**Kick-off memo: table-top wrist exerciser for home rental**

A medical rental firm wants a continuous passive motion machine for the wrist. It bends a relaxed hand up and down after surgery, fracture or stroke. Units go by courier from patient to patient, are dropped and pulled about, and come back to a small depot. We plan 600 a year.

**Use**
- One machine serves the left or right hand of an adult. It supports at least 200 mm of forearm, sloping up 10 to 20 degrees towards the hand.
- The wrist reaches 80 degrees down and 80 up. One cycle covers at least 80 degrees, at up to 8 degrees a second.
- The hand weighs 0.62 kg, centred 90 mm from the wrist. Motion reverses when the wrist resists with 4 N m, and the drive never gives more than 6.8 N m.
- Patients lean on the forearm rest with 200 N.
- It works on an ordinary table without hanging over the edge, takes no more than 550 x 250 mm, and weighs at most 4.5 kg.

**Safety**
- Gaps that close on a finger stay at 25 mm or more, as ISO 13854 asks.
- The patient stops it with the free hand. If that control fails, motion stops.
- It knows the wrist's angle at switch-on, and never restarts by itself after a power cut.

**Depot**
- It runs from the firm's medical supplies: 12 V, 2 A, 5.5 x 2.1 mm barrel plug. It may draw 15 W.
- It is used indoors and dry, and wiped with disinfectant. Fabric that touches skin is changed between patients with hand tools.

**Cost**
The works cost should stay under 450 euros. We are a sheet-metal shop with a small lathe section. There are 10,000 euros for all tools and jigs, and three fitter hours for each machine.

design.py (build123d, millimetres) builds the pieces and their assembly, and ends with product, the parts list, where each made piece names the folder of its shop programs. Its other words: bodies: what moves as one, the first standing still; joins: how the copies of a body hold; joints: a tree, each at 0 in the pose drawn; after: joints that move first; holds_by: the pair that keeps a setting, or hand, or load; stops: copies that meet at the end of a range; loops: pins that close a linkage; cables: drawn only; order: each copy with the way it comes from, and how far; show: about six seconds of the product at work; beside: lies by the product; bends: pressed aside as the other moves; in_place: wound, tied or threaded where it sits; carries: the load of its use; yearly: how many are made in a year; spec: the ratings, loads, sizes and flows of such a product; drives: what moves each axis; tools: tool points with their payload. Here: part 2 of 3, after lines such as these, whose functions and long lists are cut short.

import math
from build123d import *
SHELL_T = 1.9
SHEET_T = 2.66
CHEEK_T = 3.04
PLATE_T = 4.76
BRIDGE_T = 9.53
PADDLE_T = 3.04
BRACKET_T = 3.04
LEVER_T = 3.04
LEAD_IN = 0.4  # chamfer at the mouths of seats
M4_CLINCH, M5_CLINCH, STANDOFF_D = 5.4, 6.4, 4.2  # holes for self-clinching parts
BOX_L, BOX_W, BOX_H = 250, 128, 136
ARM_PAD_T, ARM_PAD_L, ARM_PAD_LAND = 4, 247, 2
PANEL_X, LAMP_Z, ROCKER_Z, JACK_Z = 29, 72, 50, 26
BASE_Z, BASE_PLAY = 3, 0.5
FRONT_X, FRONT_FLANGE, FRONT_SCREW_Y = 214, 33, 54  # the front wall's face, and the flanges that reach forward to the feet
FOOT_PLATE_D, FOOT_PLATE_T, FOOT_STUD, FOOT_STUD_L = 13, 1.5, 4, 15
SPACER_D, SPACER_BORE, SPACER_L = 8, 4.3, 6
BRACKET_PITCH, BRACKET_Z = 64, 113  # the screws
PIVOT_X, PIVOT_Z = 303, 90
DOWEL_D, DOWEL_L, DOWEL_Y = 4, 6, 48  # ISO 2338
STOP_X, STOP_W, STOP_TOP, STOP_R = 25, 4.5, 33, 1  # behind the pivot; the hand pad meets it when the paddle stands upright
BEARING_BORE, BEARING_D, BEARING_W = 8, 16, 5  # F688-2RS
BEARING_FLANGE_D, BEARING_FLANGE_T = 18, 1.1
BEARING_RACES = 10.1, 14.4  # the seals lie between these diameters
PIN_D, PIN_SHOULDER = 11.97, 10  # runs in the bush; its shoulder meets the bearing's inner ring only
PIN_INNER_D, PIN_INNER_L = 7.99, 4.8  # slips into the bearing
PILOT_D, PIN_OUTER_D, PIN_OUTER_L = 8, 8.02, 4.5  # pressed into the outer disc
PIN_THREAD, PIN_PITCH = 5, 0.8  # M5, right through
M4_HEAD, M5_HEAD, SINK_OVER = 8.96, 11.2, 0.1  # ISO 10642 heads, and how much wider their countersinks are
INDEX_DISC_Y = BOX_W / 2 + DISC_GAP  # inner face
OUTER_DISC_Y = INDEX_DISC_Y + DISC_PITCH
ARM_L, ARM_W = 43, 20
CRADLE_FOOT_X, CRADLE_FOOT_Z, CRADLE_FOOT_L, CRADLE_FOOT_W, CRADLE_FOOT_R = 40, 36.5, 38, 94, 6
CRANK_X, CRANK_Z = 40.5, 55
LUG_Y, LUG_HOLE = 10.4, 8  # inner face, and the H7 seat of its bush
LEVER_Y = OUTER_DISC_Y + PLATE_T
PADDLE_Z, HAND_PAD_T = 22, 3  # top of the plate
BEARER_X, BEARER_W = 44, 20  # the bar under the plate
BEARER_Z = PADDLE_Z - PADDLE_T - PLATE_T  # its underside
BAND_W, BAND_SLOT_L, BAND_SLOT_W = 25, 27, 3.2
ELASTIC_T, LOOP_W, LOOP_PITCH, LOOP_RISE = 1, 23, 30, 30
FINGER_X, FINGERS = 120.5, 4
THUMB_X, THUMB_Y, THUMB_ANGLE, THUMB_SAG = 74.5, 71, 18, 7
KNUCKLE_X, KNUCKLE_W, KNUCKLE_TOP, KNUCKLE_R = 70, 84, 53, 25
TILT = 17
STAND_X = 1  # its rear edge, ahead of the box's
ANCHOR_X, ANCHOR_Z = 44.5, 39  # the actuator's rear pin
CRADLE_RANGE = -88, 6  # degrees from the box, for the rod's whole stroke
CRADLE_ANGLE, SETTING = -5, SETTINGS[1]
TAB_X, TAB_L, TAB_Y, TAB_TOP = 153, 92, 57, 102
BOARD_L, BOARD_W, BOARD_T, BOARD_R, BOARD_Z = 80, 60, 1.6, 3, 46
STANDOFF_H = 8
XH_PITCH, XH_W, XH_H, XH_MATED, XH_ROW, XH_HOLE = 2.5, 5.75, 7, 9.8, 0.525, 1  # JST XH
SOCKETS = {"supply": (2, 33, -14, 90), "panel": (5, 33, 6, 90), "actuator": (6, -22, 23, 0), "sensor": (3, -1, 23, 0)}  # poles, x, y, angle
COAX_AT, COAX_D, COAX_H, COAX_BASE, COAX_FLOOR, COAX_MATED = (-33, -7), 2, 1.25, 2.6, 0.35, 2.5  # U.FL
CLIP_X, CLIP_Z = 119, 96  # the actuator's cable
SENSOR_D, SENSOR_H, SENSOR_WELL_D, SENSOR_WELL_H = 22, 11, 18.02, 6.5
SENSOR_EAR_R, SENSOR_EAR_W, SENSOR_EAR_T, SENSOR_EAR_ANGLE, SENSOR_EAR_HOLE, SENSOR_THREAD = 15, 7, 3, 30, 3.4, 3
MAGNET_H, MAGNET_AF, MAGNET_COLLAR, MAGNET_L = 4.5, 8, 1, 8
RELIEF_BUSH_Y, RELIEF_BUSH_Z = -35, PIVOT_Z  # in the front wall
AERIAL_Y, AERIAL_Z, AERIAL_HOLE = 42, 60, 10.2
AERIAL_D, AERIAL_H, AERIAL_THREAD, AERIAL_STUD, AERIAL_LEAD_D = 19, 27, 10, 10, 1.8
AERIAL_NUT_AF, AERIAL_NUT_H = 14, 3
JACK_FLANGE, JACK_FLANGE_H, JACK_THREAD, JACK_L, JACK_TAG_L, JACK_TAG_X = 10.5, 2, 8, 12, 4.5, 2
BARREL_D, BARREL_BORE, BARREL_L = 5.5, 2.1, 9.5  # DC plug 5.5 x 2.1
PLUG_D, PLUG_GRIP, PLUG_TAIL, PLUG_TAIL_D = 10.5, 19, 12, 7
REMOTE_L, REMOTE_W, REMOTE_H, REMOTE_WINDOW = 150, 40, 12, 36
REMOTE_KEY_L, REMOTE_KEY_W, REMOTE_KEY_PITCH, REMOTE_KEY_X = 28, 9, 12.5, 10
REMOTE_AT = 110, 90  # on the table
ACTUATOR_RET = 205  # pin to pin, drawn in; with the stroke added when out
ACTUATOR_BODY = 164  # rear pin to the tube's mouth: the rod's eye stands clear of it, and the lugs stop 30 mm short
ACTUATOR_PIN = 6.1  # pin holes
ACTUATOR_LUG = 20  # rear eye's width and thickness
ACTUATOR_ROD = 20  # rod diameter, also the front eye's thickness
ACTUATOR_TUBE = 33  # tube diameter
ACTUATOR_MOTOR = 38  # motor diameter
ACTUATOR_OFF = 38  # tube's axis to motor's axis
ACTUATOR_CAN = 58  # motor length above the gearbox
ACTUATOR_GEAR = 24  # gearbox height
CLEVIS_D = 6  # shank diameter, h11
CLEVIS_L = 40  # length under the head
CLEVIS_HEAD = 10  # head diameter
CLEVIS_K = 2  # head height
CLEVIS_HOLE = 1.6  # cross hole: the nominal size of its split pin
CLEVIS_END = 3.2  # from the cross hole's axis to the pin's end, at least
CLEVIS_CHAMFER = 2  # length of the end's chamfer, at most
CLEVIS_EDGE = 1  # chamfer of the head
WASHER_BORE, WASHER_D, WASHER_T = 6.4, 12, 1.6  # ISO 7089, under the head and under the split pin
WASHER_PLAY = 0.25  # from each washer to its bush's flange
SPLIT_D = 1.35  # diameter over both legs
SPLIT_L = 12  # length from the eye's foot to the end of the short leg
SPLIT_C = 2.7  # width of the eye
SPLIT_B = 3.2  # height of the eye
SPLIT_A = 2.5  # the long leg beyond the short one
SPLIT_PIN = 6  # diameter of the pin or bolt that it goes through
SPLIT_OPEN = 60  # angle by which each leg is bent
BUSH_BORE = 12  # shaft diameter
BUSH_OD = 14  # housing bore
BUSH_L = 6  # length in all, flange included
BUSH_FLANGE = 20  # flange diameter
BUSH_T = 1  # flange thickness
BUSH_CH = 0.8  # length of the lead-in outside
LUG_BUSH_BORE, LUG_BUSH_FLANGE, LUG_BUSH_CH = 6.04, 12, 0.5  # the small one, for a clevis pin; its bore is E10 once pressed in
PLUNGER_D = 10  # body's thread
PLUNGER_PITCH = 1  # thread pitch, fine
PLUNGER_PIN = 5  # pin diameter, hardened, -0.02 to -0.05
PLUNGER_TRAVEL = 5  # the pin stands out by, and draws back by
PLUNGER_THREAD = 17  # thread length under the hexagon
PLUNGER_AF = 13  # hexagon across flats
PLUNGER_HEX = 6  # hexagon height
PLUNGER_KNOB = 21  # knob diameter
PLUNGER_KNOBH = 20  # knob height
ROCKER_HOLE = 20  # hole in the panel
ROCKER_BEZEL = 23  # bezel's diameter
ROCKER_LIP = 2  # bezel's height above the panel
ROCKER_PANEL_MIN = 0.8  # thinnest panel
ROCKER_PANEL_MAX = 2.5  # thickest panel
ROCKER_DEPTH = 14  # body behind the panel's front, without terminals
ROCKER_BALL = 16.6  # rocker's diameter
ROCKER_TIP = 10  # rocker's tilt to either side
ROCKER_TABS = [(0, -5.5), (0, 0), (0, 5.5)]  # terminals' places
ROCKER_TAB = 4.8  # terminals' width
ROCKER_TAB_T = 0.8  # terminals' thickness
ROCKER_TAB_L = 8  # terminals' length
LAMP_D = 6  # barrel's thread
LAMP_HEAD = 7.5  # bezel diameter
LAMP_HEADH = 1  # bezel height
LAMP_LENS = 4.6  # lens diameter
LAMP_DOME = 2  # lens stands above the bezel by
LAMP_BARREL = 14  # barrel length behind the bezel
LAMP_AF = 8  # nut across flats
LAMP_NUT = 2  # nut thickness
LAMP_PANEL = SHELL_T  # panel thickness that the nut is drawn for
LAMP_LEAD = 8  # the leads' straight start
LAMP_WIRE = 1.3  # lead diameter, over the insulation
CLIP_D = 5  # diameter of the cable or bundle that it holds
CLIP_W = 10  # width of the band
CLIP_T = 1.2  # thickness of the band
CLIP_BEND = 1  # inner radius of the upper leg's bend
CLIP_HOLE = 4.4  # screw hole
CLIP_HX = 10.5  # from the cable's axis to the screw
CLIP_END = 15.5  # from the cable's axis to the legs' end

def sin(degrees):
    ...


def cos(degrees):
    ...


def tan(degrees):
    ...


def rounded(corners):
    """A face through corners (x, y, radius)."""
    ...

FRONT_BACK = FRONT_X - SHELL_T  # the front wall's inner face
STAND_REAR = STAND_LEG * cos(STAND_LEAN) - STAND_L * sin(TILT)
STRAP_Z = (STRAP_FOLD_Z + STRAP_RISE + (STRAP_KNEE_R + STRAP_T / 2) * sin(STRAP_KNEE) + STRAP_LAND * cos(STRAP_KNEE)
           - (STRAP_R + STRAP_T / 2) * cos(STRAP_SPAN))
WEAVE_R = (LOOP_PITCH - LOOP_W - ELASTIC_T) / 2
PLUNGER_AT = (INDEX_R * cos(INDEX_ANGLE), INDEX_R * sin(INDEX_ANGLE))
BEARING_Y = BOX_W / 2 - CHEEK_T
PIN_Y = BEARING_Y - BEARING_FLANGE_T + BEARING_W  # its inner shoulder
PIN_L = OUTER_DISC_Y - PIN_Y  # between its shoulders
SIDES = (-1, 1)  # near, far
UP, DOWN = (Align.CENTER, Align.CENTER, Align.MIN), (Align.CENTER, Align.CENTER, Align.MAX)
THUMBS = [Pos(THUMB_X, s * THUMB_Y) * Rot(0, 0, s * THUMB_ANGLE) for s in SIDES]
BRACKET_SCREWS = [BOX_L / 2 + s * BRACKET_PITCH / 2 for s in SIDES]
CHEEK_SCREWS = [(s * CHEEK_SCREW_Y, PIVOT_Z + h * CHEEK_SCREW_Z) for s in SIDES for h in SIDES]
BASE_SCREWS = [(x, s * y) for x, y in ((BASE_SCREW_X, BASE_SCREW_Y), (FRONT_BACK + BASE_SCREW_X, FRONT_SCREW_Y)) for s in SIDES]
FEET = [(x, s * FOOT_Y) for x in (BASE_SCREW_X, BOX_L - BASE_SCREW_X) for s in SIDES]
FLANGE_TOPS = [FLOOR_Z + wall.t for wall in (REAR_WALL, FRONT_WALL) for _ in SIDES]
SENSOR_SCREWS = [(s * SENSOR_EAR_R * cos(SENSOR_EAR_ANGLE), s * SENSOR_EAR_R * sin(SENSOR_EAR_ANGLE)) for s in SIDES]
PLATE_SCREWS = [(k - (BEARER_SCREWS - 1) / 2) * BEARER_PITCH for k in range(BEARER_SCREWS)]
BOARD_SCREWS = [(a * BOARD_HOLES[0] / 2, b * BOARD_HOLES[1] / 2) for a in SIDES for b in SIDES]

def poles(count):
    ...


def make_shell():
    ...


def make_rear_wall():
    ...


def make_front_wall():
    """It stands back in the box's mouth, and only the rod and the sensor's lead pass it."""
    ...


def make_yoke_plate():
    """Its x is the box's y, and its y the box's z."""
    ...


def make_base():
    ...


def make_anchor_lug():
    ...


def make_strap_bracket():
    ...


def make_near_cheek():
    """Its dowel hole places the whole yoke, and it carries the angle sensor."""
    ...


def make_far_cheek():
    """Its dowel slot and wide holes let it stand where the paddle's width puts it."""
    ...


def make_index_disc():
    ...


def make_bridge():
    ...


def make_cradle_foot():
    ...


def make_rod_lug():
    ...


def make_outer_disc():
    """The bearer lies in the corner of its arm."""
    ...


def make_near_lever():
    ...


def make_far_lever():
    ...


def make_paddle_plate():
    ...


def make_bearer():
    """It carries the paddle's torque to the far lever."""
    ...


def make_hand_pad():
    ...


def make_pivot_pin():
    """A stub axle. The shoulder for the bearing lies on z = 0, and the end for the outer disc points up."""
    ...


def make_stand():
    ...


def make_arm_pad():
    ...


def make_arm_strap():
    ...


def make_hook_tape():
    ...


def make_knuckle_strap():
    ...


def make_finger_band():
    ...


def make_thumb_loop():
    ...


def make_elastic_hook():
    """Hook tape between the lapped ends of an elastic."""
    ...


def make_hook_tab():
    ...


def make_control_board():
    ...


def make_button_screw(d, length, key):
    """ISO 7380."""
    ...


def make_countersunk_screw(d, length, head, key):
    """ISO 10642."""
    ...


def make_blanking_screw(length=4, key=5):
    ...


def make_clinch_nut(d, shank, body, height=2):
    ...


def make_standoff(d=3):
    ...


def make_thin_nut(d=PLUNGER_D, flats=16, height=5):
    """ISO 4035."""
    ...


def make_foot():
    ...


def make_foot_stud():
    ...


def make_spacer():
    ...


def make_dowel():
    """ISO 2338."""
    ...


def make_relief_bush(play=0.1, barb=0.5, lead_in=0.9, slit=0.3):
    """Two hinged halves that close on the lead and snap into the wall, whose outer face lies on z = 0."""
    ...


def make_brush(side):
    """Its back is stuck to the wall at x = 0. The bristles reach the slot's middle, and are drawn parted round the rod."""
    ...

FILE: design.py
def make_angle_sensor():
    """Its well centres on the bearing's flange, and its lead leaves toward -x."""
    with BuildPart() as sensor:
        Cylinder(SENSOR_D / 2, SENSOR_H, align=UP)
        fillet(sensor.edges().group_by(Axis.Z)[-1], 1)
        with BuildSketch():
            SlotCenterToCenter(2 * SENSOR_EAR_R, SENSOR_EAR_W, rotation=SENSOR_EAR_ANGLE)
            with Locations(*SENSOR_SCREWS):
                Circle(SENSOR_EAR_HOLE / 2, mode=Mode.SUBTRACT)
        extrude(amount=SENSOR_EAR_T)
        Cylinder(SENSOR_WELL_D / 2, SENSOR_WELL_H, align=UP, mode=Mode.SUBTRACT)
        Cone(SENSOR_WELL_D / 2 + LEAD_IN, SENSOR_WELL_D / 2, LEAD_IN, align=UP, mode=Mode.SUBTRACT)
    return sensor.part


def make_magnet_screw():
    with BuildPart() as screw:
        Cylinder(PIN_THREAD / 2, MAGNET_L, align=DOWN)
        chamfer(screw.edges().group_by(Axis.Z)[0], LEAD_IN)
        Cylinder(PIN_SHOULDER / 2, MAGNET_COLLAR, align=UP)
        with BuildSketch():
            RegularPolygon(MAGNET_AF / 2, 6, major_radius=False)
        extrude(amount=MAGNET_H)
    return screw.part


def make_aerial():
    with BuildPart() as aerial:
        Cylinder(AERIAL_D / 2, AERIAL_H, align=UP)
        fillet(aerial.edges().group_by(Axis.Z)[-1], 0.4 * AERIAL_D)
        Cylinder(AERIAL_THREAD / 2, AERIAL_STUD, align=DOWN)
        chamfer(aerial.edges().group_by(Axis.Z)[0], LEAD_IN)
    return aerial.part


def make_coax_socket():
    with BuildPart() as socket:
        Box(COAX_BASE, COAX_BASE, COAX_FLOOR, align=UP)
        Cylinder(COAX_D / 2, COAX_H, align=UP)
    return socket.part


def make_coax_plug():
    """Its lead leaves toward -x."""
    with BuildPart() as plug:
        with Locations((0, 0, COAX_FLOOR)):
            Cylinder(COAX_BASE / 2, COAX_MATED - COAX_FLOOR, align=UP)
        with Locations((0, 0, COAX_MATED)):
            Box(COAX_BASE, AERIAL_LEAD_D, AERIAL_LEAD_D, align=(Align.MAX, Align.CENTER, Align.MAX))
        Cylinder(COAX_D / 2, COAX_H, align=UP, mode=Mode.SUBTRACT)
    return plug.part


def make_bearing_outer():
    """The flange's upper face lies on z = 0, and the ring points up."""
    with BuildPart() as outer:
        Cylinder(BEARING_D / 2, BEARING_W - BEARING_FLANGE_T, align=UP)
        Cylinder(BEARING_FLANGE_D / 2, BEARING_FLANGE_T, align=DOWN)
        Hole(BEARING_RACES[1] / 2)
    return outer.part


def make_bearing_seals(recess=0.3, play=0.05):
    with BuildPart() as seals:
        with Locations((0, 0, recess - BEARING_FLANGE_T)):
            Cylinder(BEARING_RACES[1] / 2, BEARING_W - 2 * recess, align=UP)
        Hole(BEARING_RACES[0] / 2 + play)
    return seals.part


def make_bearing_inner():
    with BuildPart() as inner:
        with Locations((0, 0, -BEARING_FLANGE_T)):
            Cylinder(BEARING_RACES[0] / 2, BEARING_W, align=UP)
        Hole(BEARING_BORE / 2)
        chamfer(inner.edges().filter_by(GeomType.CIRCLE).group_by(SortBy.RADIUS)[0], 0.25)
    return inner.part


def make_jack():
    with BuildPart() as jack:
        Cylinder(JACK_FLANGE / 2, JACK_FLANGE_H, align=UP)
        chamfer(jack.edges().group_by(Axis.Z)[-1], 0.5)
        Cylinder(JACK_THREAD / 2, JACK_L, align=DOWN)
        with BuildSketch(Plane.XY.offset(JACK_FLANGE_H)):  # the well, whose sprung contact grips the barrel
            Circle(BARREL_D / 2 - 0.01)
            Circle(BARREL_BORE / 2 - 0.05, mode=Mode.SUBTRACT)
        extrude(amount=-BARREL_L - 0.5, mode=Mode.SUBTRACT)
        with Locations(*[(0, s * JACK_TAG_X, -JACK_L) for s in SIDES]):
            Box(2.2, 0.4, JACK_TAG_L, align=DOWN)
    return jack.part


def make_jack_nut(flats=11, height=2):
    return make_thin_nut(JACK_THREAD, flats, height)


def make_dc_plug():
    with BuildPart() as plug:
        Cylinder(PLUG_D / 2, PLUG_GRIP, align=UP)
        fillet(plug.edges().filter_by(GeomType.CIRCLE), 1)
        with Locations((0, 0, PLUG_GRIP)):  # ribbed bend relief
            Cylinder(PLUG_TAIL_D / 2 - 0.7, PLUG_TAIL, align=UP)
        with Locations(*[(0, 0, PLUG_GRIP + k * PLUG_TAIL / 4) for k in range(1, 5)]):
            Cylinder(PLUG_TAIL_D / 2, PLUG_TAIL / 6, align=DOWN)
        with BuildSketch():
            Circle(BARREL_D / 2)
            Circle(BARREL_BORE / 2, mode=Mode.SUBTRACT)
        extrude(amount=-BARREL_L)
    return plug.part


def make_xh_header(count, wall=0.8, floor=2, pin=0.64, tail=3.4):
    length = count * XH_PITCH + 2.4
    with BuildPart() as header:
        with Locations((0, -XH_ROW)):
            Box(length, XH_W, XH_H, align=UP)
        with Locations((0, -XH_ROW, floor)):
            Box(length - 2 * wall, XH_W - 2 * wall, XH_H, align=UP, mode=Mode.SUBTRACT)
            Box(XH_PITCH / 2, XH_W, XH_H, align=(Align.CENTER, Align.MIN, Align.MIN), mode=Mode.SUBTRACT)  # keyway
        with Locations(*[(along, 0) for along in poles(count)]):
            Box(pin, pin, tail, align=DOWN)
    return header.part


def make_xh_plug(count, wall=0.85, floor=2):
    with BuildPart() as plug:
        with Locations((0, -XH_ROW, floor)):
            Box(count * XH_PITCH + 2.4 - 2 * wall, XH_W - 2 * wall, XH_MATED - floor, align=UP)
            Box(XH_PITCH / 2 - 0.1, XH_W / 2, XH_MATED - floor, align=(Align.CENTER, Align.MIN, Align.MIN))  # key
    return plug.part


def remote_face():
    half = REMOTE_W / 2
    return rounded([(0, -half, 6), (REMOTE_L, -half, 15), (REMOTE_L, half, 15), (0, half, 6)])


def remote_keys():
    with BuildSketch() as keys:
        with Locations(*[(REMOTE_WINDOW + REMOTE_KEY_X + k * REMOTE_KEY_PITCH, 0) for k in range(4)]):
            SlotOverall(REMOTE_KEY_L, REMOTE_KEY_W, rotation=90)
    return keys.sketch


def make_remote_back():
    with BuildPart() as back:
        extrude(remote_face(), amount=REMOTE_H / 3)
        fillet(back.edges().group_by(Axis.Z)[0], 3)
    return back.part


def make_remote_window():
    """The dark middle frame, which rises into the display window."""
    with BuildPart() as window:
        extrude(Plane.XY.offset(REMOTE_H / 3) * remote_face(), amount=2 * REMOTE_H / 3)
        fillet(window.edges().group_by(Axis.Z)[-1], 3)
        with Locations((REMOTE_WINDOW, 0, 0.6 * REMOTE_H)):
            Box(REMOTE_L, REMOTE_W, REMOTE_H, align=(Align.MIN, Align.CENTER, Align.MIN), mode=Mode.SUBTRACT)
    return window.part


def make_remote_front():
    keys = Plane.XY.offset(REMOTE_H - 1) * remote_keys()
    with BuildPart() as front:
        extrude(Plane.XY.offset(0.6 * REMOTE_H) * remote_face(), amount=0.4 * REMOTE_H)
        fillet(front.edges().group_by(Axis.Z)[-1], 3)
        split(bisect_by=Plane.YZ.offset(REMOTE_WINDOW))
        extrude(keys, amount=1.8)
        chamfer(front.edges().group_by(Axis.Z)[-1], 0.5)
    return front.part


def make_actuator_housing():
    low = ACTUATOR_LUG / 2 + 4  # gearbox's underside
    with BuildPart() as housing:
        with BuildSketch(Plane.XY.offset(low)):
            with Locations((-ACTUATOR_OFF / 2, 0)):
                SlotCenterToCenter(ACTUATOR_OFF, ACTUATOR_MOTOR + 6)
        extrude(amount=ACTUATOR_GEAR)
        fillet(housing.edges().group_by(Axis.Z)[0] + housing.edges().group_by(Axis.Z)[-1], 2.5)
        with BuildSketch(Plane.XY.offset(low + ACTUATOR_GEAR * 0.6)):
            with Locations((-ACTUATOR_OFF / 2, 0)):
                SlotCenterToCenter(ACTUATOR_OFF, ACTUATOR_MOTOR + 7)
                SlotCenterToCenter(ACTUATOR_OFF, ACTUATOR_MOTOR + 5, mode=Mode.SUBTRACT)
        extrude(amount=0.6, mode=Mode.SUBTRACT)  # gearbox joint
        with Locations((0, 0, low / 2 + 1)):
            Box(ACTUATOR_LUG, ACTUATOR_LUG, low + 2)
        with Locations(Location((0, 0, 0), (90, 0, 0))):
            Cylinder(ACTUATOR_LUG / 2, ACTUATOR_LUG)
            Cylinder(ACTUATOR_PIN / 2, 2 * ACTUATOR_LUG, mode=Mode.SUBTRACT)
        with Locations((-ACTUATOR_OFF * 0.9, 0, low - 5)):
            Cylinder(5, 12)  # cable gland
            Cylinder(2.5, 30)  # cable, cut short
        with Locations((0, 0, (low + ACTUATOR_GEAR + ACTUATOR_BODY) / 2)):
            Cylinder(ACTUATOR_TUBE / 2, ACTUATOR_BODY - low - ACTUATOR_GEAR)
        with Locations((0, 0, ACTUATOR_BODY - 7)):
            Cylinder(ACTUATOR_TUBE / 2 + 1.5, 14)  # end cap with the wiper
        with Locations((0, 0, low + ACTUATOR_GEAR - 2)):
            Cylinder(ACTUATOR_ROD / 2 + 0.15, ACTUATOR_RET, align=UP, mode=Mode.SUBTRACT)
    return housing.part


def make_actuator_motor():
    with BuildPart() as motor:
        with Locations((-ACTUATOR_OFF, 0, ACTUATOR_LUG / 2 + 4 + ACTUATOR_GEAR)):
            Cylinder(ACTUATOR_MOTOR / 2 - 2, ACTUATOR_CAN, align=UP)
            fillet(motor.edges().group_by(Axis.Z)[-1], 3)
    return motor.part


def make_actuator_rod():
    with BuildPart() as rod:
        with Locations((0, 0, ACTUATOR_RET + ACTUATOR_ROD / 2)):
            Cylinder(ACTUATOR_ROD / 2, ACTUATOR_RET + ACTUATOR_ROD / 2 - ACTUATOR_LUG / 2 - 4 - ACTUATOR_GEAR, align=DOWN)
        chamfer(rod.edges().group_by(Axis.Z)[-1], 3.5)
        with Locations(Location((0, 0, ACTUATOR_RET), (90, 0, 0))):
            Cylinder(ACTUATOR_PIN / 2, 2 * ACTUATOR_ROD, mode=Mode.SUBTRACT)
    return rod.part


def make_clevis_pin():
    with BuildPart() as pin:
        Cylinder(CLEVIS_D / 2, CLEVIS_L, align=DOWN)
        end = pin.faces().sort_by(Axis.Z)[0]
        chamfer(end.edges(), 0.4 * CLEVIS_CHAMFER, CLEVIS_CHAMFER, reference=end)
        Cylinder(CLEVIS_HEAD / 2, CLEVIS_K, align=UP)
        chamfer(pin.faces().sort_by(Axis.Z)[-1].edges(), CLEVIS_EDGE)
        with Locations(Location((0, 0, CLEVIS_END - CLEVIS_L), (90, 0, 0))):
            Cylinder(CLEVIS_HOLE / 2, 2 * CLEVIS_D, mode=Mode.SUBTRACT)
    return pin.part


def make_split_pin():
    gap = 0.01 * SPLIT_D  # half the play between the legs
    r = (SPLIT_C - SPLIT_D) / 2 + gap  # inside of the eye
    h = SPLIT_B - SPLIT_C / 2  # its centre
    r_foot = (h * h + gap * gap - r * r) / (2 * (r - gap))
    x, z = (r_foot + gap) * r / (r_foot + r), r_foot * h / (r_foot + r)
    with BuildPart() as pin:
        for side, length in ((1, SPLIT_L + SPLIT_A), (-1, SPLIT_L)):
            with BuildSketch() as section:  # half-round wire, the flat inside
                Circle(SPLIT_D / 2)
                with Locations((side * (gap - SPLIT_D), 0)):
                    Rectangle(2 * SPLIT_D, 2 * SPLIT_D, mode=Mode.SUBTRACT)
            bend, turn = SPLIT_D, math.radians(SPLIT_OPEN)
            x_bent, z_bent = side * (gap + bend - bend * math.cos(turn)), -SPLIT_PIN - bend * math.sin(turn)
            tail = length - SPLIT_PIN - bend * turn
            with BuildLine(Plane.XZ) as leg:
                Line((side * gap, 0), (side * gap, -SPLIT_PIN))
                TangentArc((side * gap, -SPLIT_PIN), (x_bent, z_bent), tangent=(0, -1))
                Line((x_bent, z_bent), (x_bent + side * tail * math.sin(turn), z_bent - tail * math.cos(turn)))
            sweep(section.sketch, path=leg.line)
        with BuildLine(Plane.XZ) as eye_line:
            foot = TangentArc((-gap, 0), (-x, z), tangent=(0, 1))
            eye = TangentArc((-x, z), (x, z), tangent=foot % 1)
            TangentArc((x, z), (gap, 0), tangent=eye % 1)
        sweep(section.sketch, path=eye_line.line)
    return pin.part


def make_washer():
    """ISO 7089."""
    with BuildPart() as washer:
        Cylinder(WASHER_D / 2, WASHER_T, align=UP)
        Hole(WASHER_BORE / 2)
    return washer.part


def make_bush(bore=BUSH_BORE, od=BUSH_OD, flange=BUSH_FLANGE, lead_in=BUSH_CH):
    with BuildPart() as bush:
        with Locations((0, 0, BUSH_T - BUSH_L)):
            Cylinder(od / 2, BUSH_L, align=UP)
        chamfer(bush.edges().filter_by(GeomType.CIRCLE).sort_by(Axis.Z)[0], lead_in, lead_in * tan(30), reference=bush.faces().filter_by(GeomType.CYLINDER)[0])
        Cylinder(flange / 2, BUSH_T, align=UP)
        Cylinder(bore / 2, 3 * BUSH_L, mode=Mode.SUBTRACT)
        rims = bush.edges().filter_by(GeomType.CIRCLE)
        chamfer(rims.group_by(Axis.Z)[-1].sort_by(SortBy.RADIUS)[0], 0.3 * BUSH_T)
        fillet(rims.group_by(Axis.Z)[-1].sort_by(SortBy.RADIUS)[-1], 0.2 * BUSH_T)
    return bush.part


def make_plunger_body():
    with BuildPart() as body:
        Cylinder(PLUNGER_D / 2, PLUNGER_THREAD, align=DOWN)
        chamfer(body.edges().group_by(Axis.Z)[0], 0.6 * PLUNGER_PITCH)
        with BuildSketch():
            RegularPolygon(PLUNGER_AF / 2, 6, major_radius=False)
        extrude(amount=PLUNGER_HEX)
        Cylinder(PLUNGER_PIN / 2 + 0.03, 4 * PLUNGER_THREAD, mode=Mode.SUBTRACT)
    return body.part


def make_plunger_pin():
    low, r = PLUNGER_HEX + 0.3, PLUNGER_KNOB / 2  # the knob's underside
    with BuildPart() as plunger:
        with Locations((0, 0, -PLUNGER_THREAD - PLUNGER_TRAVEL)):
            Cylinder(PLUNGER_PIN / 2, PLUNGER_THREAD + PLUNGER_TRAVEL + low + 1, align=UP)
        chamfer(plunger.edges().group_by(Axis.Z)[0], 0.08 * PLUNGER_PIN)
        with BuildSketch(Plane.XZ):
            with BuildLine():
                neck = Spline((0.62 * r, low), (0.94 * r, low + 0.55 * PLUNGER_KNOBH), tangents=((-0.1, 1), (1, 0.9)))
                rim = ThreePointArc(neck @ 1, (r, low + 0.65 * PLUNGER_KNOBH), (0.93 * r, low + 0.76 * PLUNGER_KNOBH))
                crown = Spline(rim @ 1, (0, low + PLUNGER_KNOBH), tangents=((-0.6, 0.5), (-1, 0)))
                Polyline(crown @ 1, (0, low), neck @ 0)
            make_face()
        revolve(axis=Axis.Z)
    return plunger.part


def make_rocker_body():
    r, down = ROCKER_HOLE / 2 - 0.15, (Align.CENTER, Align.CENTER, Align.MAX)
    with BuildPart() as body:
        Cylinder(ROCKER_BEZEL / 2, ROCKER_LIP, align=UP)
        fillet(body.edges().group_by(Axis.Z)[-1], ROCKER_LIP / 2)
        Cylinder(r, ROCKER_DEPTH, align=down)
        with BuildSketch(Plane.XZ):
            for s in (-1, 1):
                with BuildLine():
                    Polyline((s * (r - 1), -ROCKER_PANEL_MIN), (s * r, -ROCKER_PANEL_MIN), (s * (r + 0.9), -ROCKER_PANEL_MAX - 0.5), (s * (r - 0.2), -ROCKER_DEPTH + 1), (s * (r - 1), -ROCKER_DEPTH + 1), close=True)
                make_face()
        extrude(amount=2.5, both=True)  # the sprung wings, slanted to bear on a thin or a thick panel
        Sphere(ROCKER_BALL / 2 + 0.2, mode=Mode.SUBTRACT)  # the seat that the rocker tips in
        with Locations(*[(x, y, 0.5 - ROCKER_DEPTH) for x, y in ROCKER_TABS]):
            Box(ROCKER_TAB, ROCKER_TAB_T, ROCKER_TAB_L + 0.5, align=down)
        with Locations(*[Location((x, y, 3 - ROCKER_DEPTH - ROCKER_TAB_L), (90, 0, 0)) for x, y in ROCKER_TABS]):
            Cylinder(ROCKER_TAB / 6, 2, mode=Mode.SUBTRACT)
    return body.part


def make_rocker():
    r, up = ROCKER_BALL / 2, ROCKER_LIP - 0.2
    with BuildPart() as rocker:
        with Locations(Location((0, 0, 0), (ROCKER_TIP, 0, 0))):
            Sphere(r)  # a ball cut to a rocker, so that it tips in its seat without a gap
            with Locations((0, 0, -r / 2)):
                Box(2 * r, 2 * r, r, align=DOWN, mode=Mode.SUBTRACT)
            for side, align in ((1, Align.MIN), (-1, Align.MAX)):
                with Locations(Location((0, 0, up), (side * ROCKER_TIP, 0, 0))):
                    Box(3 * r, 3 * r, 2 * r, align=(Align.CENTER, align, Align.MIN), mode=Mode.SUBTRACT)
            with Locations(Location((0, 0, up), (ROCKER_TIP, 0, 0))):
                with Locations((0, r / 2, 0)):
                    Box(r / 12, r / 3, 0.4, mode=Mode.SUBTRACT)  # I
            with Locations(Location((0, 0, up), (-ROCKER_TIP, 0, 0))):
                with Locations((0, -r / 2, 0)):
                    Torus(r / 6, r / 24, mode=Mode.SUBTRACT)  # O
    return rocker.part


def make_lamp_bezel():
    with BuildPart() as bezel:
        Cylinder(LAMP_HEAD / 2, LAMP_HEADH, align=UP)
        chamfer(bezel.edges().group_by(Axis.Z)[-1], 0.35 * LAMP_HEADH)
        Cylinder(LAMP_D / 2, LAMP_BARREL, align=DOWN)
        chamfer(bezel.edges().group_by(Axis.Z)[0], 0.4)
        with Locations((0, 0, LAMP_HEADH)):
            Cylinder(LAMP_LENS / 2, LAMP_HEADH + 2, align=DOWN, mode=Mode.SUBTRACT)
    return bezel.part


def make_lamp_lens():
    with BuildPart() as lens:
        with Locations((0, 0, -2)):
            Cylinder(LAMP_LENS / 2, LAMP_HEADH + LAMP_DOME + 2, align=UP)
        fillet(lens.edges().group_by(Axis.Z)[-1], 0.95 * LAMP_DOME)
    return lens.part


def make_lamp_nut():
    with BuildPart() as nut:
        with BuildSketch(Plane.XY.offset(-LAMP_PANEL - LAMP_NUT)):
            RegularPolygon(LAMP_AF / 2, 6, major_radius=False)
            Circle(LAMP_D / 2 + 0.03, mode=Mode.SUBTRACT)
        extrude(amount=LAMP_NUT)
    return nut.part


def make_lamp_leads():
    with BuildPart() as leads:
        with Locations((-LAMP_D / 5, 0, -LAMP_BARREL), (LAMP_D / 5, 0, -LAMP_BARREL)):
            Cylinder(LAMP_WIRE / 2, LAMP_LEAD, align=DOWN)
    return leads.part


def make_clip():
    r, b = CLIP_D / 2 + CLIP_T / 2, CLIP_BEND + CLIP_T / 2  # to the middle of the band: the loop, the upper leg's bend
    zl, zu = r + CLIP_T / 2, 1.5 * CLIP_T + 0.2
    fall = math.asin((zl - zu - b) / (r + b))
    xb = (r + b) * math.cos(fall)
    deg = math.degrees(fall)
    with BuildPart() as band:
        with BuildLine(Plane.XZ) as path:
            Line((CLIP_END, CLIP_T / 2), (0, CLIP_T / 2))
            CenterArc((0, zl), r, -90, -270 - deg)
            CenterArc((xb, zu + b), b, 180 - deg, 90 + deg)
            Line((xb, zu), (CLIP_END, zu))
        with BuildSketch(Plane(origin=(CLIP_END, 0, CLIP_T / 2), x_dir=(0, 1, 0), z_dir=(-1, 0, 0))):
            Rectangle(CLIP_W, CLIP_T)
        sweep(path=path.line)
        with Locations((CLIP_HX, 0)):
            Cylinder(CLIP_HOLE / 2, 10, mode=Mode.SUBTRACT)
        fillet(band.edges().filter_by(Axis.Z).group_by(Axis.X)[-1], 0.4 * CLIP_W)  # the legs' rounded ends
    return band.part


# Where things are
DECK = Pos(0, 0, STAND_REAR) * Rot(0, -TILT, 0)
BOX = DECK * Pos(-STAND_X, 0, 0)
PIVOT = BOX * Pos(PIVOT_X, 0, PIVOT_Z)
CRADLE = PIVOT * Rot(0, -CRADLE_ANGLE, 0)
PADDLE = CRADLE * Rot(0, -SETTING, 0)
CRANK = CRADLE * Pos(CRANK_X, 0, -CRANK_Z)
ANCHOR = BOX * Pos(ANCHOR_X, 0, ANCHOR_Z)
ROD = (ANCHOR.inverse() * CRANK).position
ROD_OUT = ROD.length - ACTUATOR_RET
ACTUATOR = ANCHOR * Rot(0, math.degrees(math.atan2(ROD.X, ROD.Z)), 0)


def facing(side, y, x=0, z=0):
    """A place y from the middle on the near (-1) or far (1) side, whose z points outward."""
    return Pos(x, side * y, z) * Rot(-90 * side, 0, 0)


def upright(side, y, t, x=0, z=0):
    """For a plate that stands with its inner face y from the middle."""
    return Pos(x, side * y + (side > 0) * t, z) * Rot(90, 0, 0)


FLIP = Rot(180, 0, 0)
LAMP = BOX * facing(-1, BOX_W / 2, PANEL_X, LAMP_Z) * Rot(0, 0, 90)
ROCKER = BOX * facing(-1, BOX_W / 2, PANEL_X, ROCKER_Z) * Rot(0, 0, 180)
JACK = BOX * facing(-1, BOX_W / 2, PANEL_X, JACK_Z)
PLUG = JACK * Pos(0, 0, JACK_FLANGE_H)
TAB = BOX * Location(Plane(origin=(TAB_X, -TAB_Y, BOARD_Z), x_dir=(-1, 0, 0), z_dir=(0, 1, 0)))
BOARD = TAB * Pos(0, 0, STANDOFF_H)
HEADERS = {name: BOARD * Pos(x, y, BOARD_T) * Rot(0, 0, angle) for name, (_, x, y, angle) in SOCKETS.items()}
CLIP = TAB * Pos(TAB_X - CLIP_X, CLIP_Z - BOARD_Z, SHEET_T) * Rot(0, 0, -90)
BEARINGS = [PIVOT * facing(s, BEARING_Y) for s in SIDES]
INNER_RINGS = [PADDLE * facing(s, BEARING_Y) for s in SIDES]
SENSOR = BEARINGS[0] * FLIP
RING_SCREWS = [place * FLIP * Pos(0, 0, BEARING_FLANGE_T) for place in INNER_RINGS]
AERIAL = BOX * Pos(0, AERIAL_Y, AERIAL_Z) * Rot(0, -90, 0)
COAX = BOARD * Pos(*COAX_AT, BOARD_T)
PLUNGER_GAP = 0.6  # from the plunger's body to the index disc, set by its lock nut
PLUNGER = PADDLE * facing(1, INDEX_DISC_Y + PLATE_T + PLUNGER_GAP + PLUNGER_THREAD, *PLUNGER_AT)
LUG_BUSHES = [place * facing(s, LUG_Y + PLATE_T) for place in (ANCHOR, CRANK) for s in SIDES]
WASHERS = [place * Pos(0, 0, BUSH_T + WASHER_PLAY) for place in LUG_BUSHES]
CLEVIS_PINS = [place * Pos(0, 0, WASHER_T) for place in WASHERS[1::2]]
RELIEF_BUSH = BOX * Pos(FRONT_X, RELIEF_BUSH_Y, RELIEF_BUSH_Z) * Rot(0, 90, 0)

ELASTIC_HOOKS = [PADDLE * place * Pos(0, 0, PADDLE_Z - PADDLE_T - below - ELASTIC_T)
                 for place, below in [(Pos(FINGER_X, 0), WEAVE_R), *[(thumb, THUMB_SAG) for thumb in THUMBS]]]
ARM_BAND = BOX * Pos(BOX_L / 2, 0, STRAP_Z)
REMOTE = Pos(*REMOTE_AT, 0) * Pos(REMOTE_L / 2, 0) * Rot(0, 0, 180)

if __name__ == "__main__":
    anchor_lug, strap_bracket, index_disc, rod_lug = make_anchor_lug(), make_strap_bracket(), make_index_disc(), make_rod_lug()
    outer_disc, pivot_pin, thumb_loop, bush = make_outer_disc(), make_pivot_pin(), make_thumb_loop(), make_bush()
    elastic_hook = make_elastic_hook()
    bearing_outer, bearing_seals, bearing_inner = make_bearing_outer(), make_bearing_seals(), make_bearing_inner()
    cheek_screw, screw_m4, screw_m3 = make_button_screw(5, 10, 3), make_button_screw(4, 8, 2.5), make_button_screw(3, 6, 2)
    clinch_m5, clinch_m4 = make_clinch_nut(5, M5_CLINCH, 8.7), make_clinch_nut(4, M4_CLINCH, 7.9)
    pivot_screw, plate_screw = make_countersunk_screw(5, 10, M5_HEAD, 3), make_countersunk_screw(4, 8, M4_HEAD, 2.5)
    screw_m5, standoff, dowel = make_button_screw(5, 8, 3), make_standoff(), make_dowel()
    foot, foot_stud, spacer = make_foot(), make_foot_stud(), make_spacer()
    clevis_pin, split_pin, washer = make_clevis_pin(), make_split_pin(), make_washer()
    lug_bush = make_bush(LUG_BUSH_BORE, LUG_HOLE, LUG_BUSH_FLANGE, LUG_BUSH_CH)
    assembly = Compound(children=[
        DECK * make_stand(),  # Stand-1
        BOX * make_shell(),  # Shell-1
        BOX * make_rear_wall(),  # Rear wall-1
        BOX * Pos(FRONT_BACK, 0) * make_front_wall(),  # Front wall-1
        BOX * Pos(BOX_L - SHEET_T, 0) * Location(Plane.YZ) * make_yoke_plate(),  # Yoke plate-1
        BOX * Pos(0, 0, BASE_Z) * make_base(),  # Base-1
        *[ANCHOR * upright(s, LUG_Y, PLATE_T) * anchor_lug for s in SIDES],  # Anchor lug
        *[BOX * Pos(x, y, BASE_Z - SPACER_L) * foot for x, y in FEET],  # Foot
        *[BOX * Pos(x, y, BASE_Z - SPACER_L) * foot_stud for x, y in FEET],  # Foot stud
        *[BOX * Pos(x, y, BASE_Z - SPACER_L) * spacer for x, y in FEET],  # Foot spacer
        BOX * Pos(FRONT_BACK, 0) * make_brush(-1),  # Near brush-1
        BOX * Pos(FRONT_BACK, 0) * make_brush(1),  # Far brush-1
        *[BOX * Pos(BOX_L - SHEET_T, s * DOWEL_Y, PIVOT_Z) * Rot(0, 90, 0) * dowel for s in SIDES],  # Dowel
        RELIEF_BUSH * make_relief_bush(),  # Strain relief bush-1
        BOX * Pos(BOX_L - ARM_PAD_L / 2, 0) * make_arm_pad(),  # Arm pad-1
        *[BOX * upright(s, BOX_W / 2, BRACKET_T, BOX_L / 2, BRACKET_Z) * strap_bracket for s in SIDES],  # Strap bracket
        ARM_BAND * make_arm_strap(),  # Arm strap-1
        ARM_BAND * make_hook_tape(),  # Hook tape-1
        PIVOT * Pos(0, -BOX_W / 2) * make_near_cheek(),  # Near cheek-1
        PIVOT * Pos(0, BOX_W / 2) * make_far_cheek(),  # Far cheek-1
        *[BOX * facing(s, BOX_W / 2 + BRACKET_T, x, BRACKET_Z) * screw_m5 for s in SIDES for x in BRACKET_SCREWS],  # Bracket screw
        *[BOX * Pos(BOX_L + CHEEK_T, y, z) * Rot(0, 90, 0) * cheek_screw for y, z in CHEEK_SCREWS],  # Cheek screw
        *[BOX * facing(s, BOX_W / 2 - SHELL_T, x, BRACKET_Z) * FLIP * clinch_m5 for s in SIDES for x in BRACKET_SCREWS],  # Clinch nut M5
        *[BOX * Pos(BOX_L - SHEET_T, y, z) * Rot(0, -90, 0) * clinch_m5 for y, z in CHEEK_SCREWS],  # Clinch nut M5
        *[BOX * Pos(x, y, BASE_Z) * FLIP * screw_m4 for x, y in BASE_SCREWS],  # Screw M4
        CLIP * Pos(CLIP_HX, 0, 2 * CLIP_T + 0.2) * screw_m4,  # Screw M4-5
        *[BOX * Pos(x, y, z) * clinch_m4 for (x, y), z in zip(BASE_SCREWS, FLANGE_TOPS)],  # Clinch nut M4
        CLIP * Pos(CLIP_HX, 0, -SHEET_T) * FLIP * clinch_m4,  # Clinch nut M4-5
        *[BOX * Pos(x, y, z) * clinch_m4 for (x, y), z in zip(FEET, FLANGE_TOPS)],  # Clinch nut M4
        CLIP * make_clip(),  # Cable clip-1
        *[TAB * Pos(x, y) * standoff for x, y in BOARD_SCREWS],  # Standoff
        BOARD * make_control_board(),  # Control board-1
        *[BOARD * Pos(x, y, BOARD_T) * screw_m3 for x, y in BOARD_SCREWS],  # Screw M3
        *[SENSOR * Pos(x, y, SENSOR_EAR_T) * screw_m3 for x, y in SENSOR_SCREWS],  # Screw M3
        HEADERS["supply"] * make_xh_header(SOCKETS["supply"][0]),  # Supply header-1
        HEADERS["supply"] * make_xh_plug(SOCKETS["supply"][0]),  # Supply plug-1
        HEADERS["panel"] * make_xh_header(SOCKETS["panel"][0]),  # Panel header-1
        HEADERS["panel"] * make_xh_plug(SOCKETS["panel"][0]),  # Panel plug-1
        HEADERS["actuator"] * make_xh_header(SOCKETS["actuator"][0]),  # Actuator header-1
        HEADERS["actuator"] * make_xh_plug(SOCKETS["actuator"][0]),  # Actuator plug-1
        HEADERS["sensor"] * make_xh_header(SOCKETS["sensor"][0]),  # Sensor header-1
        HEADERS["sensor"] * make_xh_plug(SOCKETS["sensor"][0]),  # Sensor plug-1
        COAX * make_coax_socket(),  # Aerial socket-1
        COAX * make_coax_plug(),  # Aerial plug-1
        AERIAL * make_aerial(),  # Aerial-1
        AERIAL * Pos(0, 0, -SHEET_T) * FLIP * make_thin_nut(AERIAL_THREAD, AERIAL_NUT_AF, AERIAL_NUT_H),  # Aerial nut-1
        SENSOR * make_angle_sensor(),  # Angle sensor-1
        ROCKER * make_rocker_body(),  # Switch body-1
        ROCKER * Rot(-2 * ROCKER_TIP, 0, 0) * make_rocker(),  # Switch rocker-1
        LAMP * make_lamp_bezel(),  # Lamp bezel-1
        LAMP * make_lamp_lens(),  # Lamp lens-1
        LAMP * make_lamp_leads(),  # Lamp leads-1
        LAMP * make_lamp_nut(),  # Lamp nut-1
        JACK * make_jack(),  # DC socket-1
        JACK * Pos(0, 0, -SHELL_T) * FLIP * make_jack_nut(),  # DC socket nut-1
        PLUG * make_dc_plug(),  # DC plug-1
        ACTUATOR * make_actuator_housing(),  # Actuator housing-1
        ACTUATOR * make_actuator_motor(),  # Actuator motor-1
        ACTUATOR * Pos(0, 0, ROD_OUT) * make_actuator_rod(),  # Actuator rod-1
        *[place * lug_bush for place in LUG_BUSHES],  # Lug bush
        *[place * washer for place in WASHERS],  # Washer
        *[place * clevis_pin for place in CLEVIS_PINS],  # Clevis pin
        *[place * Pos(0, CLEVIS_D / 2, CLEVIS_END - CLEVIS_L) * Rot(-90, 0, 0) * split_pin for place in CLEVIS_PINS],  # Split pin
        *[place * bearing_outer for place in BEARINGS],  # Bearing outer ring
        *[place * bearing_seals for place in BEARINGS],  # Bearing seals
        *[place * bearing_inner for place in INNER_RINGS],  # Bearing inner ring
        *[CRADLE * upright(s, INDEX_DISC_Y, PLATE_T) * index_disc for s in SIDES],  # Index disc
        *[CRADLE * facing(s, INDEX_DISC_Y + PLATE_T) * bush for s in SIDES],  # Bush
        CRADLE * Pos(ARM_L - BRIDGE_T, 0) * Location(Plane.YZ) * make_bridge(),  # Bridge-1
        CRADLE * Pos(CRADLE_FOOT_X, 0, -CRADLE_FOOT_Z - PLATE_T) * make_cradle_foot(),  # Cradle foot-1
        *[CRANK * upright(s, LUG_Y, PLATE_T) * rod_lug for s in SIDES],  # Rod lug
        *[PADDLE * upright(s, OUTER_DISC_Y, PLATE_T) * outer_disc for s in SIDES],  # Outer disc
        PADDLE * facing(-1, LEVER_Y) * make_near_lever(),  # Near lever-1
        PADDLE * facing(1, LEVER_Y) * make_far_lever(),  # Far lever-1
        PADDLE * Pos(BEARER_X, 0, BEARER_Z) * make_bearer(),  # Bearer-1
        PADDLE * Pos(0, 0, PADDLE_Z - PADDLE_T) * make_paddle_plate(),  # Paddle plate-1
        *[PADDLE * Pos(BEARER_X, y, PADDLE_Z - SINK_OVER / 2) * plate_screw for y in PLATE_SCREWS],  # Plate screw
        PADDLE * Pos(0, 0, PADDLE_Z) * make_hand_pad(),  # Hand pad-1
        *[PADDLE * facing(s, PIN_Y) * pivot_pin for s in SIDES],  # Pivot pin
        RING_SCREWS[0] * make_magnet_screw(),  # Magnet screw-1
        RING_SCREWS[1] * screw_m5,  # Bearing screw-1
        *[PADDLE * facing(s, LEVER_Y + LEVER_T - SINK_OVER / 2) * pivot_screw for s in SIDES],  # Pivot screw
        PLUNGER * make_plunger_body(),  # Plunger body-1
        PLUNGER * make_plunger_pin(),  # Plunger pin-1
        PADDLE * facing(1, LEVER_Y, *PLUNGER_AT) * make_thin_nut(),  # Plunger nut-1
        PADDLE * facing(-1, LEVER_Y, *PLUNGER_AT) * make_blanking_screw(),  # Blanking screw-1
        PADDLE * Pos(KNUCKLE_X, 0) * make_knuckle_strap(),  # Knuckle strap-1
        PADDLE * Pos(KNUCKLE_X - BAND_W / 2, 0, KNUCKLE_TOP) * make_hook_tab(),  # Hook tab-1
        PADDLE * Pos(FINGER_X, 0) * make_finger_band(),  # Finger band-1
        *[PADDLE * thumb * thumb_loop for thumb in THUMBS],  # Thumb loop
        *[place * elastic_hook for place in ELASTIC_HOOKS],  # Elastic hook
        REMOTE * make_remote_back(),  # Handset back-1
        REMOTE * make_remote_window(),  # Handset window-1
        REMOTE * make_remote_front(),  # Handset front-1
    ])


def point(place, x=0, y=0, z=0):
    return list((place * Pos(x, y, z)).position)


def way(place, x=0, y=0, z=0):
    return list(((place * Pos(x, y, z)).position - place.position).normalized())


def copies(name, *numbers):
    return [f"{name}-{k}" for k in numbers or (1,)]


def put(names, place, x=0, y=0, z=0):
    """A step of assembly: the copies come from (x, y, z) away, as seen in that place."""
    return {"put": names, "from": way(place, x, y, z), "travel": math.hypot(x, y, z)}


def reach(names, *moves):
    """A step of assembly round a corner: the moves, as seen in the box, lead out from the copies' place."""
    return {"put": names, "path": [list((BOX * Pos(*move)).position - BOX.position) for move in moves]}


def wire(start, pole, header, colour):
    """An AWG 22 wire (0.33 mm2, 3 A) from a terminal of the panel to its pole of a plug. Its folded slack lets the base come out before it is unplugged."""
    count = SOCKETS[header][0]
    end = HEADERS[header] * Pos(poles(count)[pole - 1], 0, XH_MATED)
    a, b = (BOX.inverse() * start).position, (BOX.inverse() * end).position
    return {"d": WIRE_D, "finish": f"{colour} plastic", "through": [
        ["frame", point(start), way(BOX, y=1)],
        *[["frame", point(BOX, x, y, a.Z), way(BOX, cos(heading), sin(heading))] for x, y, heading in WIRE_SLACK],
        ["frame", point(BOX, b.X - WIRE_BEND, WIRE_Y, b.Z), way(BOX, x=1)],
        ["frame", point(end), way(BOX, y=-1)]]}


def run(*stations):
    """Points of a fixed cable, each a place and a way in the box."""
    return [["frame", point(BOX, *at), way(BOX, *heading)] for at, heading in stations]


WIRE_D, WIRE_BEND, WIRE_Y = 1.5, 10, -28
WIRE_SLACK = [(37, -32, 0), (45, -42, -90), (55, -54, 0), (92, -54, 0), (98.5, -47.5, 90), (92, -41, 180),
              (62, -41, 180), (55.5, -34.5, 90), (62, WIRE_Y, 0)]  # x, y, heading
SWITCH_TABS = [ROCKER * Pos(x, y, -ROCKER_DEPTH - ROCKER_TAB_L) for x, y in ROCKER_TABS]
LAMP_LEADS = [LAMP * Pos(s * LAMP_D / 5, 0, -LAMP_BARREL - LAMP_LEAD) for s in SIDES]
JACK_TAGS = [JACK * Pos(0, s * JACK_TAG_X, -JACK_L - JACK_TAG_L) for s in SIDES]
GLAND = ACTUATOR * Pos(-0.9 * ACTUATOR_OFF, 0, ACTUATOR_LUG / 2 - 16)
CLIP_AXIS = CLIP_D / 2 + CLIP_T
ACTUATOR_PLUG = HEADERS["actuator"] * Pos(0, -XH_ROW, XH_MATED)
SENSOR_PLUG = HEADERS["sensor"] * Pos(0, -XH_ROW, XH_MATED)
LOWEST = math.degrees(math.atan2(ARM_W / 2, ARM_L) - math.asin(BEARER_Z / math.hypot(ARM_L, ARM_W / 2)))
STOP_CORNER = Vector(-STOP_X - STOP_R, STOP_TOP - STOP_R)
HIGHEST = math.degrees(math.atan2(STOP_CORNER.Y, STOP_CORNER.X) - math.asin((PADDLE_Z + HAND_PAD_T + STOP_R) / STOP_CORNER.length))
WRIST_RANGE = [angle - CRADLE_ANGLE for angle in CRADLE_RANGE]
SETTING_RANGE = [LOWEST - SETTING, HIGHEST - CRADLE_ANGLE - SETTING]

ALUMINIUM, HARD_ALUMINIUM, STEEL, WHITE = "aluminium 5052-H32", "aluminium 6061-T6", "structural steel S355", "#eef0f4 paint"
ACTUATOR_NAME = "electric linear actuator 12 V 1.2 A at 300 N, 0.2 A idle (100 N without pauses), 10 mm/s, stroke 100, with Hall sensor and end switches"
BEARING_NAME = "flanged ball bearing F688-2RS 8 x 16 x 5"
PLUNGER_NAME = "index plunger M10x1, pin 5, travel 5, no rest position"
SWITCH_NAME = "lit round rocker switch, hole 20, 12 V lamp, 16 A 12 V"
LAMP_NAME = "panel indicator lamp 6 mm, LED, 12 V DC, green"
JACK_NAME = "DC barrel socket, panel 5.5 x 2.1, M8, 24 V 3 A"
FOOT_NAME = "rubber foot with stud 15 x 10, M4 x 15, 9 kg"
BRUSH_NAME, BRUSHES = "self-adhesive brush strip, back 5 x 2.5, nylon bristles 20 long, cut to 85", ["Near brush-1", "Far brush-1"]
COAX_NAME = "U.FL coaxial connector, socket and plug"
REMOTE_NAME = "radio remote control handset 433 MHz, 8 keys, with display and cells"


def made(name, material=ALUMINIUM, finish=WHITE, **more):
    return {name: {"folder": name.lower().replace(" ", "_"), "material": material, "finish": finish, **more}}


def bought(name, sold_as, material, finish, grams, **more):
    return {name: {"bought": sold_as, "material": material, "finish": finish, "grams": grams, **more}}


def thread(male, d, pitch, start, end, x=0, y=0):
    return [{"male": male, "d": d, "pitch": pitch, "from": [x, y, start], "to": [x, y, end]}]


def connector(name):
    count = SOCKETS[name.lower()][0]
    sold_as = f"JST XH connector, {count} poles, 3 A, header and keyed plug, crimp contacts for 0.08 to 0.33 mm2"
    return bought(f"{name} header", sold_as, "pa6, tinned brass", "white plastic", 0.2 * count) | bought(f"{name} plug", sold_as, "pa6", "white plastic", 0.15 * count)


product = {
    "name": "Wrist continuous passive motion machine",
    "yearly": 600,
    "pieces": {
        **made("Stand"), **made("Shell"), **made("Rear wall"), **made("Front wall"), **made("Yoke plate"), **made("Base"), **made("Anchor lug"),
        **made("Strap bracket", STEEL), **made("Near cheek", "mild steel S235"), **made("Far cheek", "mild steel S235"),
        **made("Index disc", HARD_ALUMINIUM), **made("Bridge", HARD_ALUMINIUM), **made("Cradle foot", HARD_ALUMINIUM), **made("Rod lug", HARD_ALUMINIUM),
        **made("Outer disc", STEEL, threads=thread(False, PLUNGER_D, PLUNGER_PITCH, PLATE_T, 0, *PLUNGER_AT)),
        **made("Near lever", STEEL), **made("Far lever", STEEL), **made("Bearer", STEEL), **made("Paddle plate"),
        **made("Pivot pin", "stainless steel 303", "stainless steel", threads=thread(False, PIN_THREAD, PIN_PITCH, PIN_L + PIN_OUTER_L, -PIN_INNER_L)),
        **made("Arm pad", "foam", "#2f6be6 foam"), **made("Hand pad", "foam", "#2f6be6 foam"),
        **made("Arm strap", "fabric", "#1c1c20 fabric"), **made("Hook tape", "fabric", "#241f22 fabric"),
        **made("Knuckle strap", "fabric", "#1c1c20 fabric"), **made("Hook tab", "fabric", "#1c1c20 fabric"),
        **made("Finger band", "fabric", "#4c4c50 fabric"), **made("Thumb loop", "fabric", "#4c4c50 fabric"),
        **made("Elastic hook", "fabric", "#241f22 fabric"),
        **made("Control board", "FR4", "green"),
        "Bracket screw": {"bought": "ISO7380 M5x8", "finish": "stainless steel"},
        "Cheek screw": {"bought": "ISO7380 M5x10", "finish": "stainless steel"},
        "Plate screw": {"bought": "ISO10642 M4x8", "finish": "stainless steel"},
        "Screw M4": {"bought": "ISO7380 M4x8", "finish": "stainless steel"},
        "Screw M3": {"bought": "ISO7380 M3x6", "finish": "stainless steel"},
        "Pivot screw": {"bought": "ISO10642 M5x10", "finish": "stainless steel"},
        "Bearing screw": {"bought": "ISO7380 M5x8", "finish": "stainless steel"},
        "Dowel": {"bought": "ISO2338 4x6", "finish": "stainless steel"},
        "Clinch nut M5": {"bought": "CLINCH M5"},
        "Clinch nut M4": {"bought": "CLINCH M4"},
        "Standoff": {"bought": "STANDOFF M3x8"},
        "Washer": {"bought": "ISO7089 M6"},
        "Plunger nut": {"bought": "ISO4035 M10x1"},
        **bought("Foot", FOOT_NAME, "rubber", "black rubber", 1.5),
        **bought("Foot stud", FOOT_NAME, "zinc steel", "zinc steel", 2.8, threads=thread(True, FOOT_STUD, 0.7, 0, FOOT_STUD_L)),
        **bought("Foot spacer", "aluminium round spacer M4 x 6, plain, outside 8", "aluminium", "plain aluminium", 0.6),
        **bought("Strain relief bush", "strain relief bushing, hole 10 x 9, round cord 5", "pa6", "black plastic", 0.95),
        **bought("Near brush", BRUSH_NAME, "pa6", "black plastic", 2, flexible=True), **bought("Far brush", BRUSH_NAME, "pa6", "black plastic", 2, flexible=True),
        **bought("Angle sensor", "touchless absolute Hall angle sensor 22 mm, 360 degrees, 3.3 V 10 mA, analogue output, with 5 mm screened lead", "anodised aluminium", "aluminium", 9),
        **bought("Magnet screw", "magnet carrier screw M5 x 8, magnetised across its hexagon head", "stainless steel, ndfeb", "stainless steel", 3,
                 threads=thread(True, PIN_THREAD, PIN_PITCH, 0, -MAGNET_L)),
        **bought("Aerial", "stub aerial 433 MHz for a metal panel, M10x1 stud, with coaxial lead", "abs, nickel-plated brass", "black plastic", 12,
                 threads=thread(True, AERIAL_THREAD, 1, 0, -AERIAL_STUD)),
        **bought("Aerial nut", "panel nut M10x1", "brass, nickel-plated", "nickel", 2.5, threads=thread(False, AERIAL_THREAD, 1, 0, AERIAL_NUT_H)),
        **bought("Aerial socket", COAX_NAME, "brass, gold-plated", "brass", 0.02), **bought("Aerial plug", COAX_NAME, "brass, gold-plated", "brass", 0.05),
        **bought("Blanking screw", "socket blanking screw M10x1 x 4, stainless", "stainless steel", "stainless steel", 2,
                 threads=thread(True, PLUNGER_D, PLUNGER_PITCH, 0, -4)),
        **bought("Actuator housing", ACTUATOR_NAME, "aluminium and zinc", "aluminium", 450),
        **bought("Actuator motor", ACTUATOR_NAME, "steel", "black paint", 273),
        **bought("Actuator rod", ACTUATOR_NAME, "stainless steel", "aluminium", 277),
        **bought("Clevis pin", "clevis pin ISO2341 B 6 x 40, 1.6 mm cross hole, zinc-plated", "free-cutting steel", "zinc steel", 10),
        **bought("Split pin", "opened split pin ISO1234 1.6 x 12, in 6 mm pin, zinc-plated steel", "mild steel", "zinc steel", 0.2, flexible=True),
        **bought("Bearing outer ring", BEARING_NAME, "bearing steel", "steel", 2.2),
        **bought("Bearing seals", BEARING_NAME, "steel balls behind sealing rings", "black plastic", 1),
        **bought("Bearing inner ring", BEARING_NAME, "bearing steel", "steel", 1.2),
        **bought("Bush", "flanged plain bush 12 x 14 x 6, flange 20, plastic", "filled pa6 with solid lubricant", "dark grey plastic", 0.6),
        **bought("Lug bush", "flanged plain bush 6 x 8 x 6, flange 12, plastic", "filled pa6 with solid lubricant", "dark grey plastic", 0.28),
        **bought("Plunger body", PLUNGER_NAME, "zinc steel", "zinc steel", 10, threads=thread(True, PLUNGER_D, PLUNGER_PITCH, -1, -PLUNGER_THREAD)),
        **bought("Plunger pin", PLUNGER_NAME, "steel pin, blackened, with a pa6 knob", "black", 10),
        **bought("Switch body", SWITCH_NAME, "pa6", "black plastic", 4.6),
        **bought("Switch rocker", SWITCH_NAME, "pc", "#0b7a3a plastic", 1.6),
        **bought("Lamp bezel", LAMP_NAME, "brass, nickel-plated", "nickel", 2.2, threads=thread(True, LAMP_D, 0.5, 0, 2 - LAMP_BARREL)),
        **bought("Lamp lens", LAMP_NAME, "pc", "#8dffb4 plastic", 0.06),
        **bought("Lamp leads", LAMP_NAME, "copper in pvc", "black plastic", 0.1),
        **bought("Lamp nut", "panel nut M6x0.5", "brass, nickel-plated", "nickel", 0.4, threads=thread(False, LAMP_D, 0.5, -LAMP_PANEL, -LAMP_PANEL - LAMP_NUT)),
        **bought("DC socket", JACK_NAME, "brass, nickel-plated", "nickel", 3.5, threads=thread(True, JACK_THREAD, 0.75, 0, -JACK_L)),
        **bought("DC socket nut", "panel nut M8x0.75", "brass, nickel-plated", "nickel", 0.9, threads=thread(False, JACK_THREAD, 0.75, 0, 2)),
        **bought("DC plug", "DC plug 5.5 x 2.1 on the lead of a medical plug-in power supply, 12 V, 2 A, 24 W", "pvc, nickel-plated brass", "black plastic", 5),
        **bought("Cable clip", "nylon P-clip 5 mm, 10 wide, M4, black", "pa6", "black plastic", 0.6, flexible=True),
        **bought("Handset back", REMOTE_NAME, "abs", "white plastic", 14),
        **bought("Handset window", REMOTE_NAME, "pc", "black plastic", 34),
        **bought("Handset front", REMOTE_NAME, "abs", "white plastic", 12),
        **connector("Supply"), **connector("Panel"), **connector("Actuator"), **connector("Sensor"),
    },
    "bodies": {
        "frame": ["Stand-1", "Shell-1"],
        "cradle": ["Bridge-1", "Cradle foot-1", *copies("Index disc", 1, 2), *copies("Bush", 1, 2), *copies("Rod lug", 1, 2), *copies("Lug bush", 3, 4)],
        "paddle": ["Bearer-1", "Paddle plate-1", *copies("Plate screw", 1, 2, 3, 4), "Hand pad-1", "Near lever-1", "Far lever-1", *copies("Outer disc", 1, 2), *copies("Pivot pin", 1, 2),
                   *copies("Pivot screw", 1, 2), *copies("Bearing inner ring", 1, 2), "Magnet screw-1", "Bearing screw-1", "Plunger body-1", "Plunger nut-1", "Blanking screw-1",
                   "Knuckle strap-1", "Hook tab-1", "Finger band-1", *copies("Thumb loop", 1, 2), *copies("Elastic hook", 1, 2, 3)],
        # Each clevis pin stays with its eye, metal on metal, and turns in the two plastic bushes of its fork.
        "actuator": ["Actuator housing-1", "Actuator motor-1", "Clevis pin-1", "Split pin-1", *copies("Washer", 1, 2)],
        "rod": ["Actuator rod-1", "Clevis pin-2", "Split pin-2", *copies("Washer", 3, 4)],
        "plunger": ["Plunger pin-1"],
        "rocker": ["Switch rocker-1"],
    },
    "joins": [
        # TIG welds: housing, base, cradle and the paddle's frame. Tabs, slots and seats place the plates, and a mandrel the levers on the discs.
        # The holes for pins, bushes and plunger are reamed or tapped in line afterwards.
        # Each is coated before anything else goes on, but for the housing's clinch nuts: they go into the loose sheets, and are plugged for coating.
        ["Rear wall-1", "Shell-1", "weld"], ["Front wall-1", "Shell-1", "weld"], ["Yoke plate-1", "Shell-1", "weld"],
        *[[lug, "Base-1", "weld"] for lug in copies("Anchor lug", 1, 2)],
        *[[piece, "Bridge-1", "weld"] for piece in ["Cradle foot-1", *copies("Index disc", 1, 2)]],
        *[[lug, "Cradle foot-1", "weld"] for lug in copies("Rod lug", 1, 2)],
        ["Near lever-1", "Outer disc-1", "weld"], ["Far lever-1", "Outer disc-2", "weld"],
        *[[piece, "Bearer-1", "weld"] for piece in ["Near lever-1", "Far lever-1", *copies("Outer disc", 1, 2)]],
        # Self-clinching parts: the sheet flows into their knurl and undercut
        *[[nut, "Shell-1", "press"] for nut in copies("Clinch nut M5", 1, 2, 3, 4)],
        *[[nut, "Yoke plate-1", "press"] for nut in copies("Clinch nut M5", 5, 6, 7, 8)],
        *[[nut, "Front wall-1", "press"] for nut in copies("Clinch nut M4", 3, 4, 8, 9)],
        *[[nut, "Rear wall-1", "press"] for nut in copies("Clinch nut M4", 1, 2, 6, 7)],
        *[[nut, "Base-1", "press"] for nut in ["Clinch nut M4-5", *copies("Standoff", 1, 2, 3, 4)]],
        # Slow retaining compound, which sets once the yoke is screwed to the box
        ["Bearing outer ring-1", "Near cheek-1", "glue"], ["Bearing outer ring-2", "Far cheek-1", "glue"],
        *[[f"Pivot pin-{k}", f"Outer disc-{k}", "press"] for k in (1, 2)], *[[dowel, "Yoke plate-1", "press"] for dowel in copies("Dowel", 1, 2)],
        # The bushes are sold oversize for an H7 seat, and drawn as pressed in
        *[[f"Bush-{k}", f"Index disc-{k}", "press"] for k in (1, 2)],
        *[[f"Lug bush-{k}", lug, "press"] for k, lug in enumerate(copies("Anchor lug", 1, 2) + copies("Rod lug", 1, 2), 1)],
        *[[f"{name} header-1", "Control board-1", "solder"] for name in ("Supply", "Panel", "Actuator", "Sensor")],
        ["Aerial socket-1", "Control board-1", "solder"],
        ["Switch body-1", "Shell-1", "snap"], ["Strain relief bush-1", "Front wall-1", "snap"], ["Lamp lens-1", "Lamp bezel-1", "press"],
        ["DC plug-1", "DC socket-1", "press"],  # held by the socket's spring contact, and pulled by hand
        ["Shell-1", "Stand-1", "rests"],  # the rear feet, in their keyholes, keep it from sliding and tipping
        *[[brush, "Front wall-1", "glue"] for brush in BRUSHES],
        ["Arm pad-1", "Shell-1", "glue"], ["Hand pad-1", "Paddle plate-1", "glue"],
        # Thread locker
        ["Blanking screw-1", "Outer disc-1", "glue"], *[[f"Pivot screw-{k}", f"Pivot pin-{k}", "glue"] for k in (1, 2)],
        ["Magnet screw-1", "Pivot pin-1", "glue"], ["Bearing screw-1", "Pivot pin-2", "glue"],
        *[[f"Plate screw-{k}", "Bearer-1", "glue"] for k in (1, 2, 3, 4)], *[[f"Cheek screw-{k}", f"Clinch nut M5-{k + 4}", "glue"] for k in (1, 2, 3, 4)],
        # Sewn to one end of the strap; its hooks close on the other end and open by hand
        ["Hook tape-1", "Arm strap-1", "sew"], ["Hook tab-1", "Knuckle strap-1", "sew"],
        ["Elastic hook-1", "Finger band-1", "sew"], *[[f"Elastic hook-{k + 1}", f"Thumb loop-{k}", "sew"] for k in (1, 2)],
        # No knots: threaded through slots, and closed on themselves by hooks
        *[["Arm strap-1", bracket, "tie"] for bracket in copies("Strap bracket", 1, 2)],
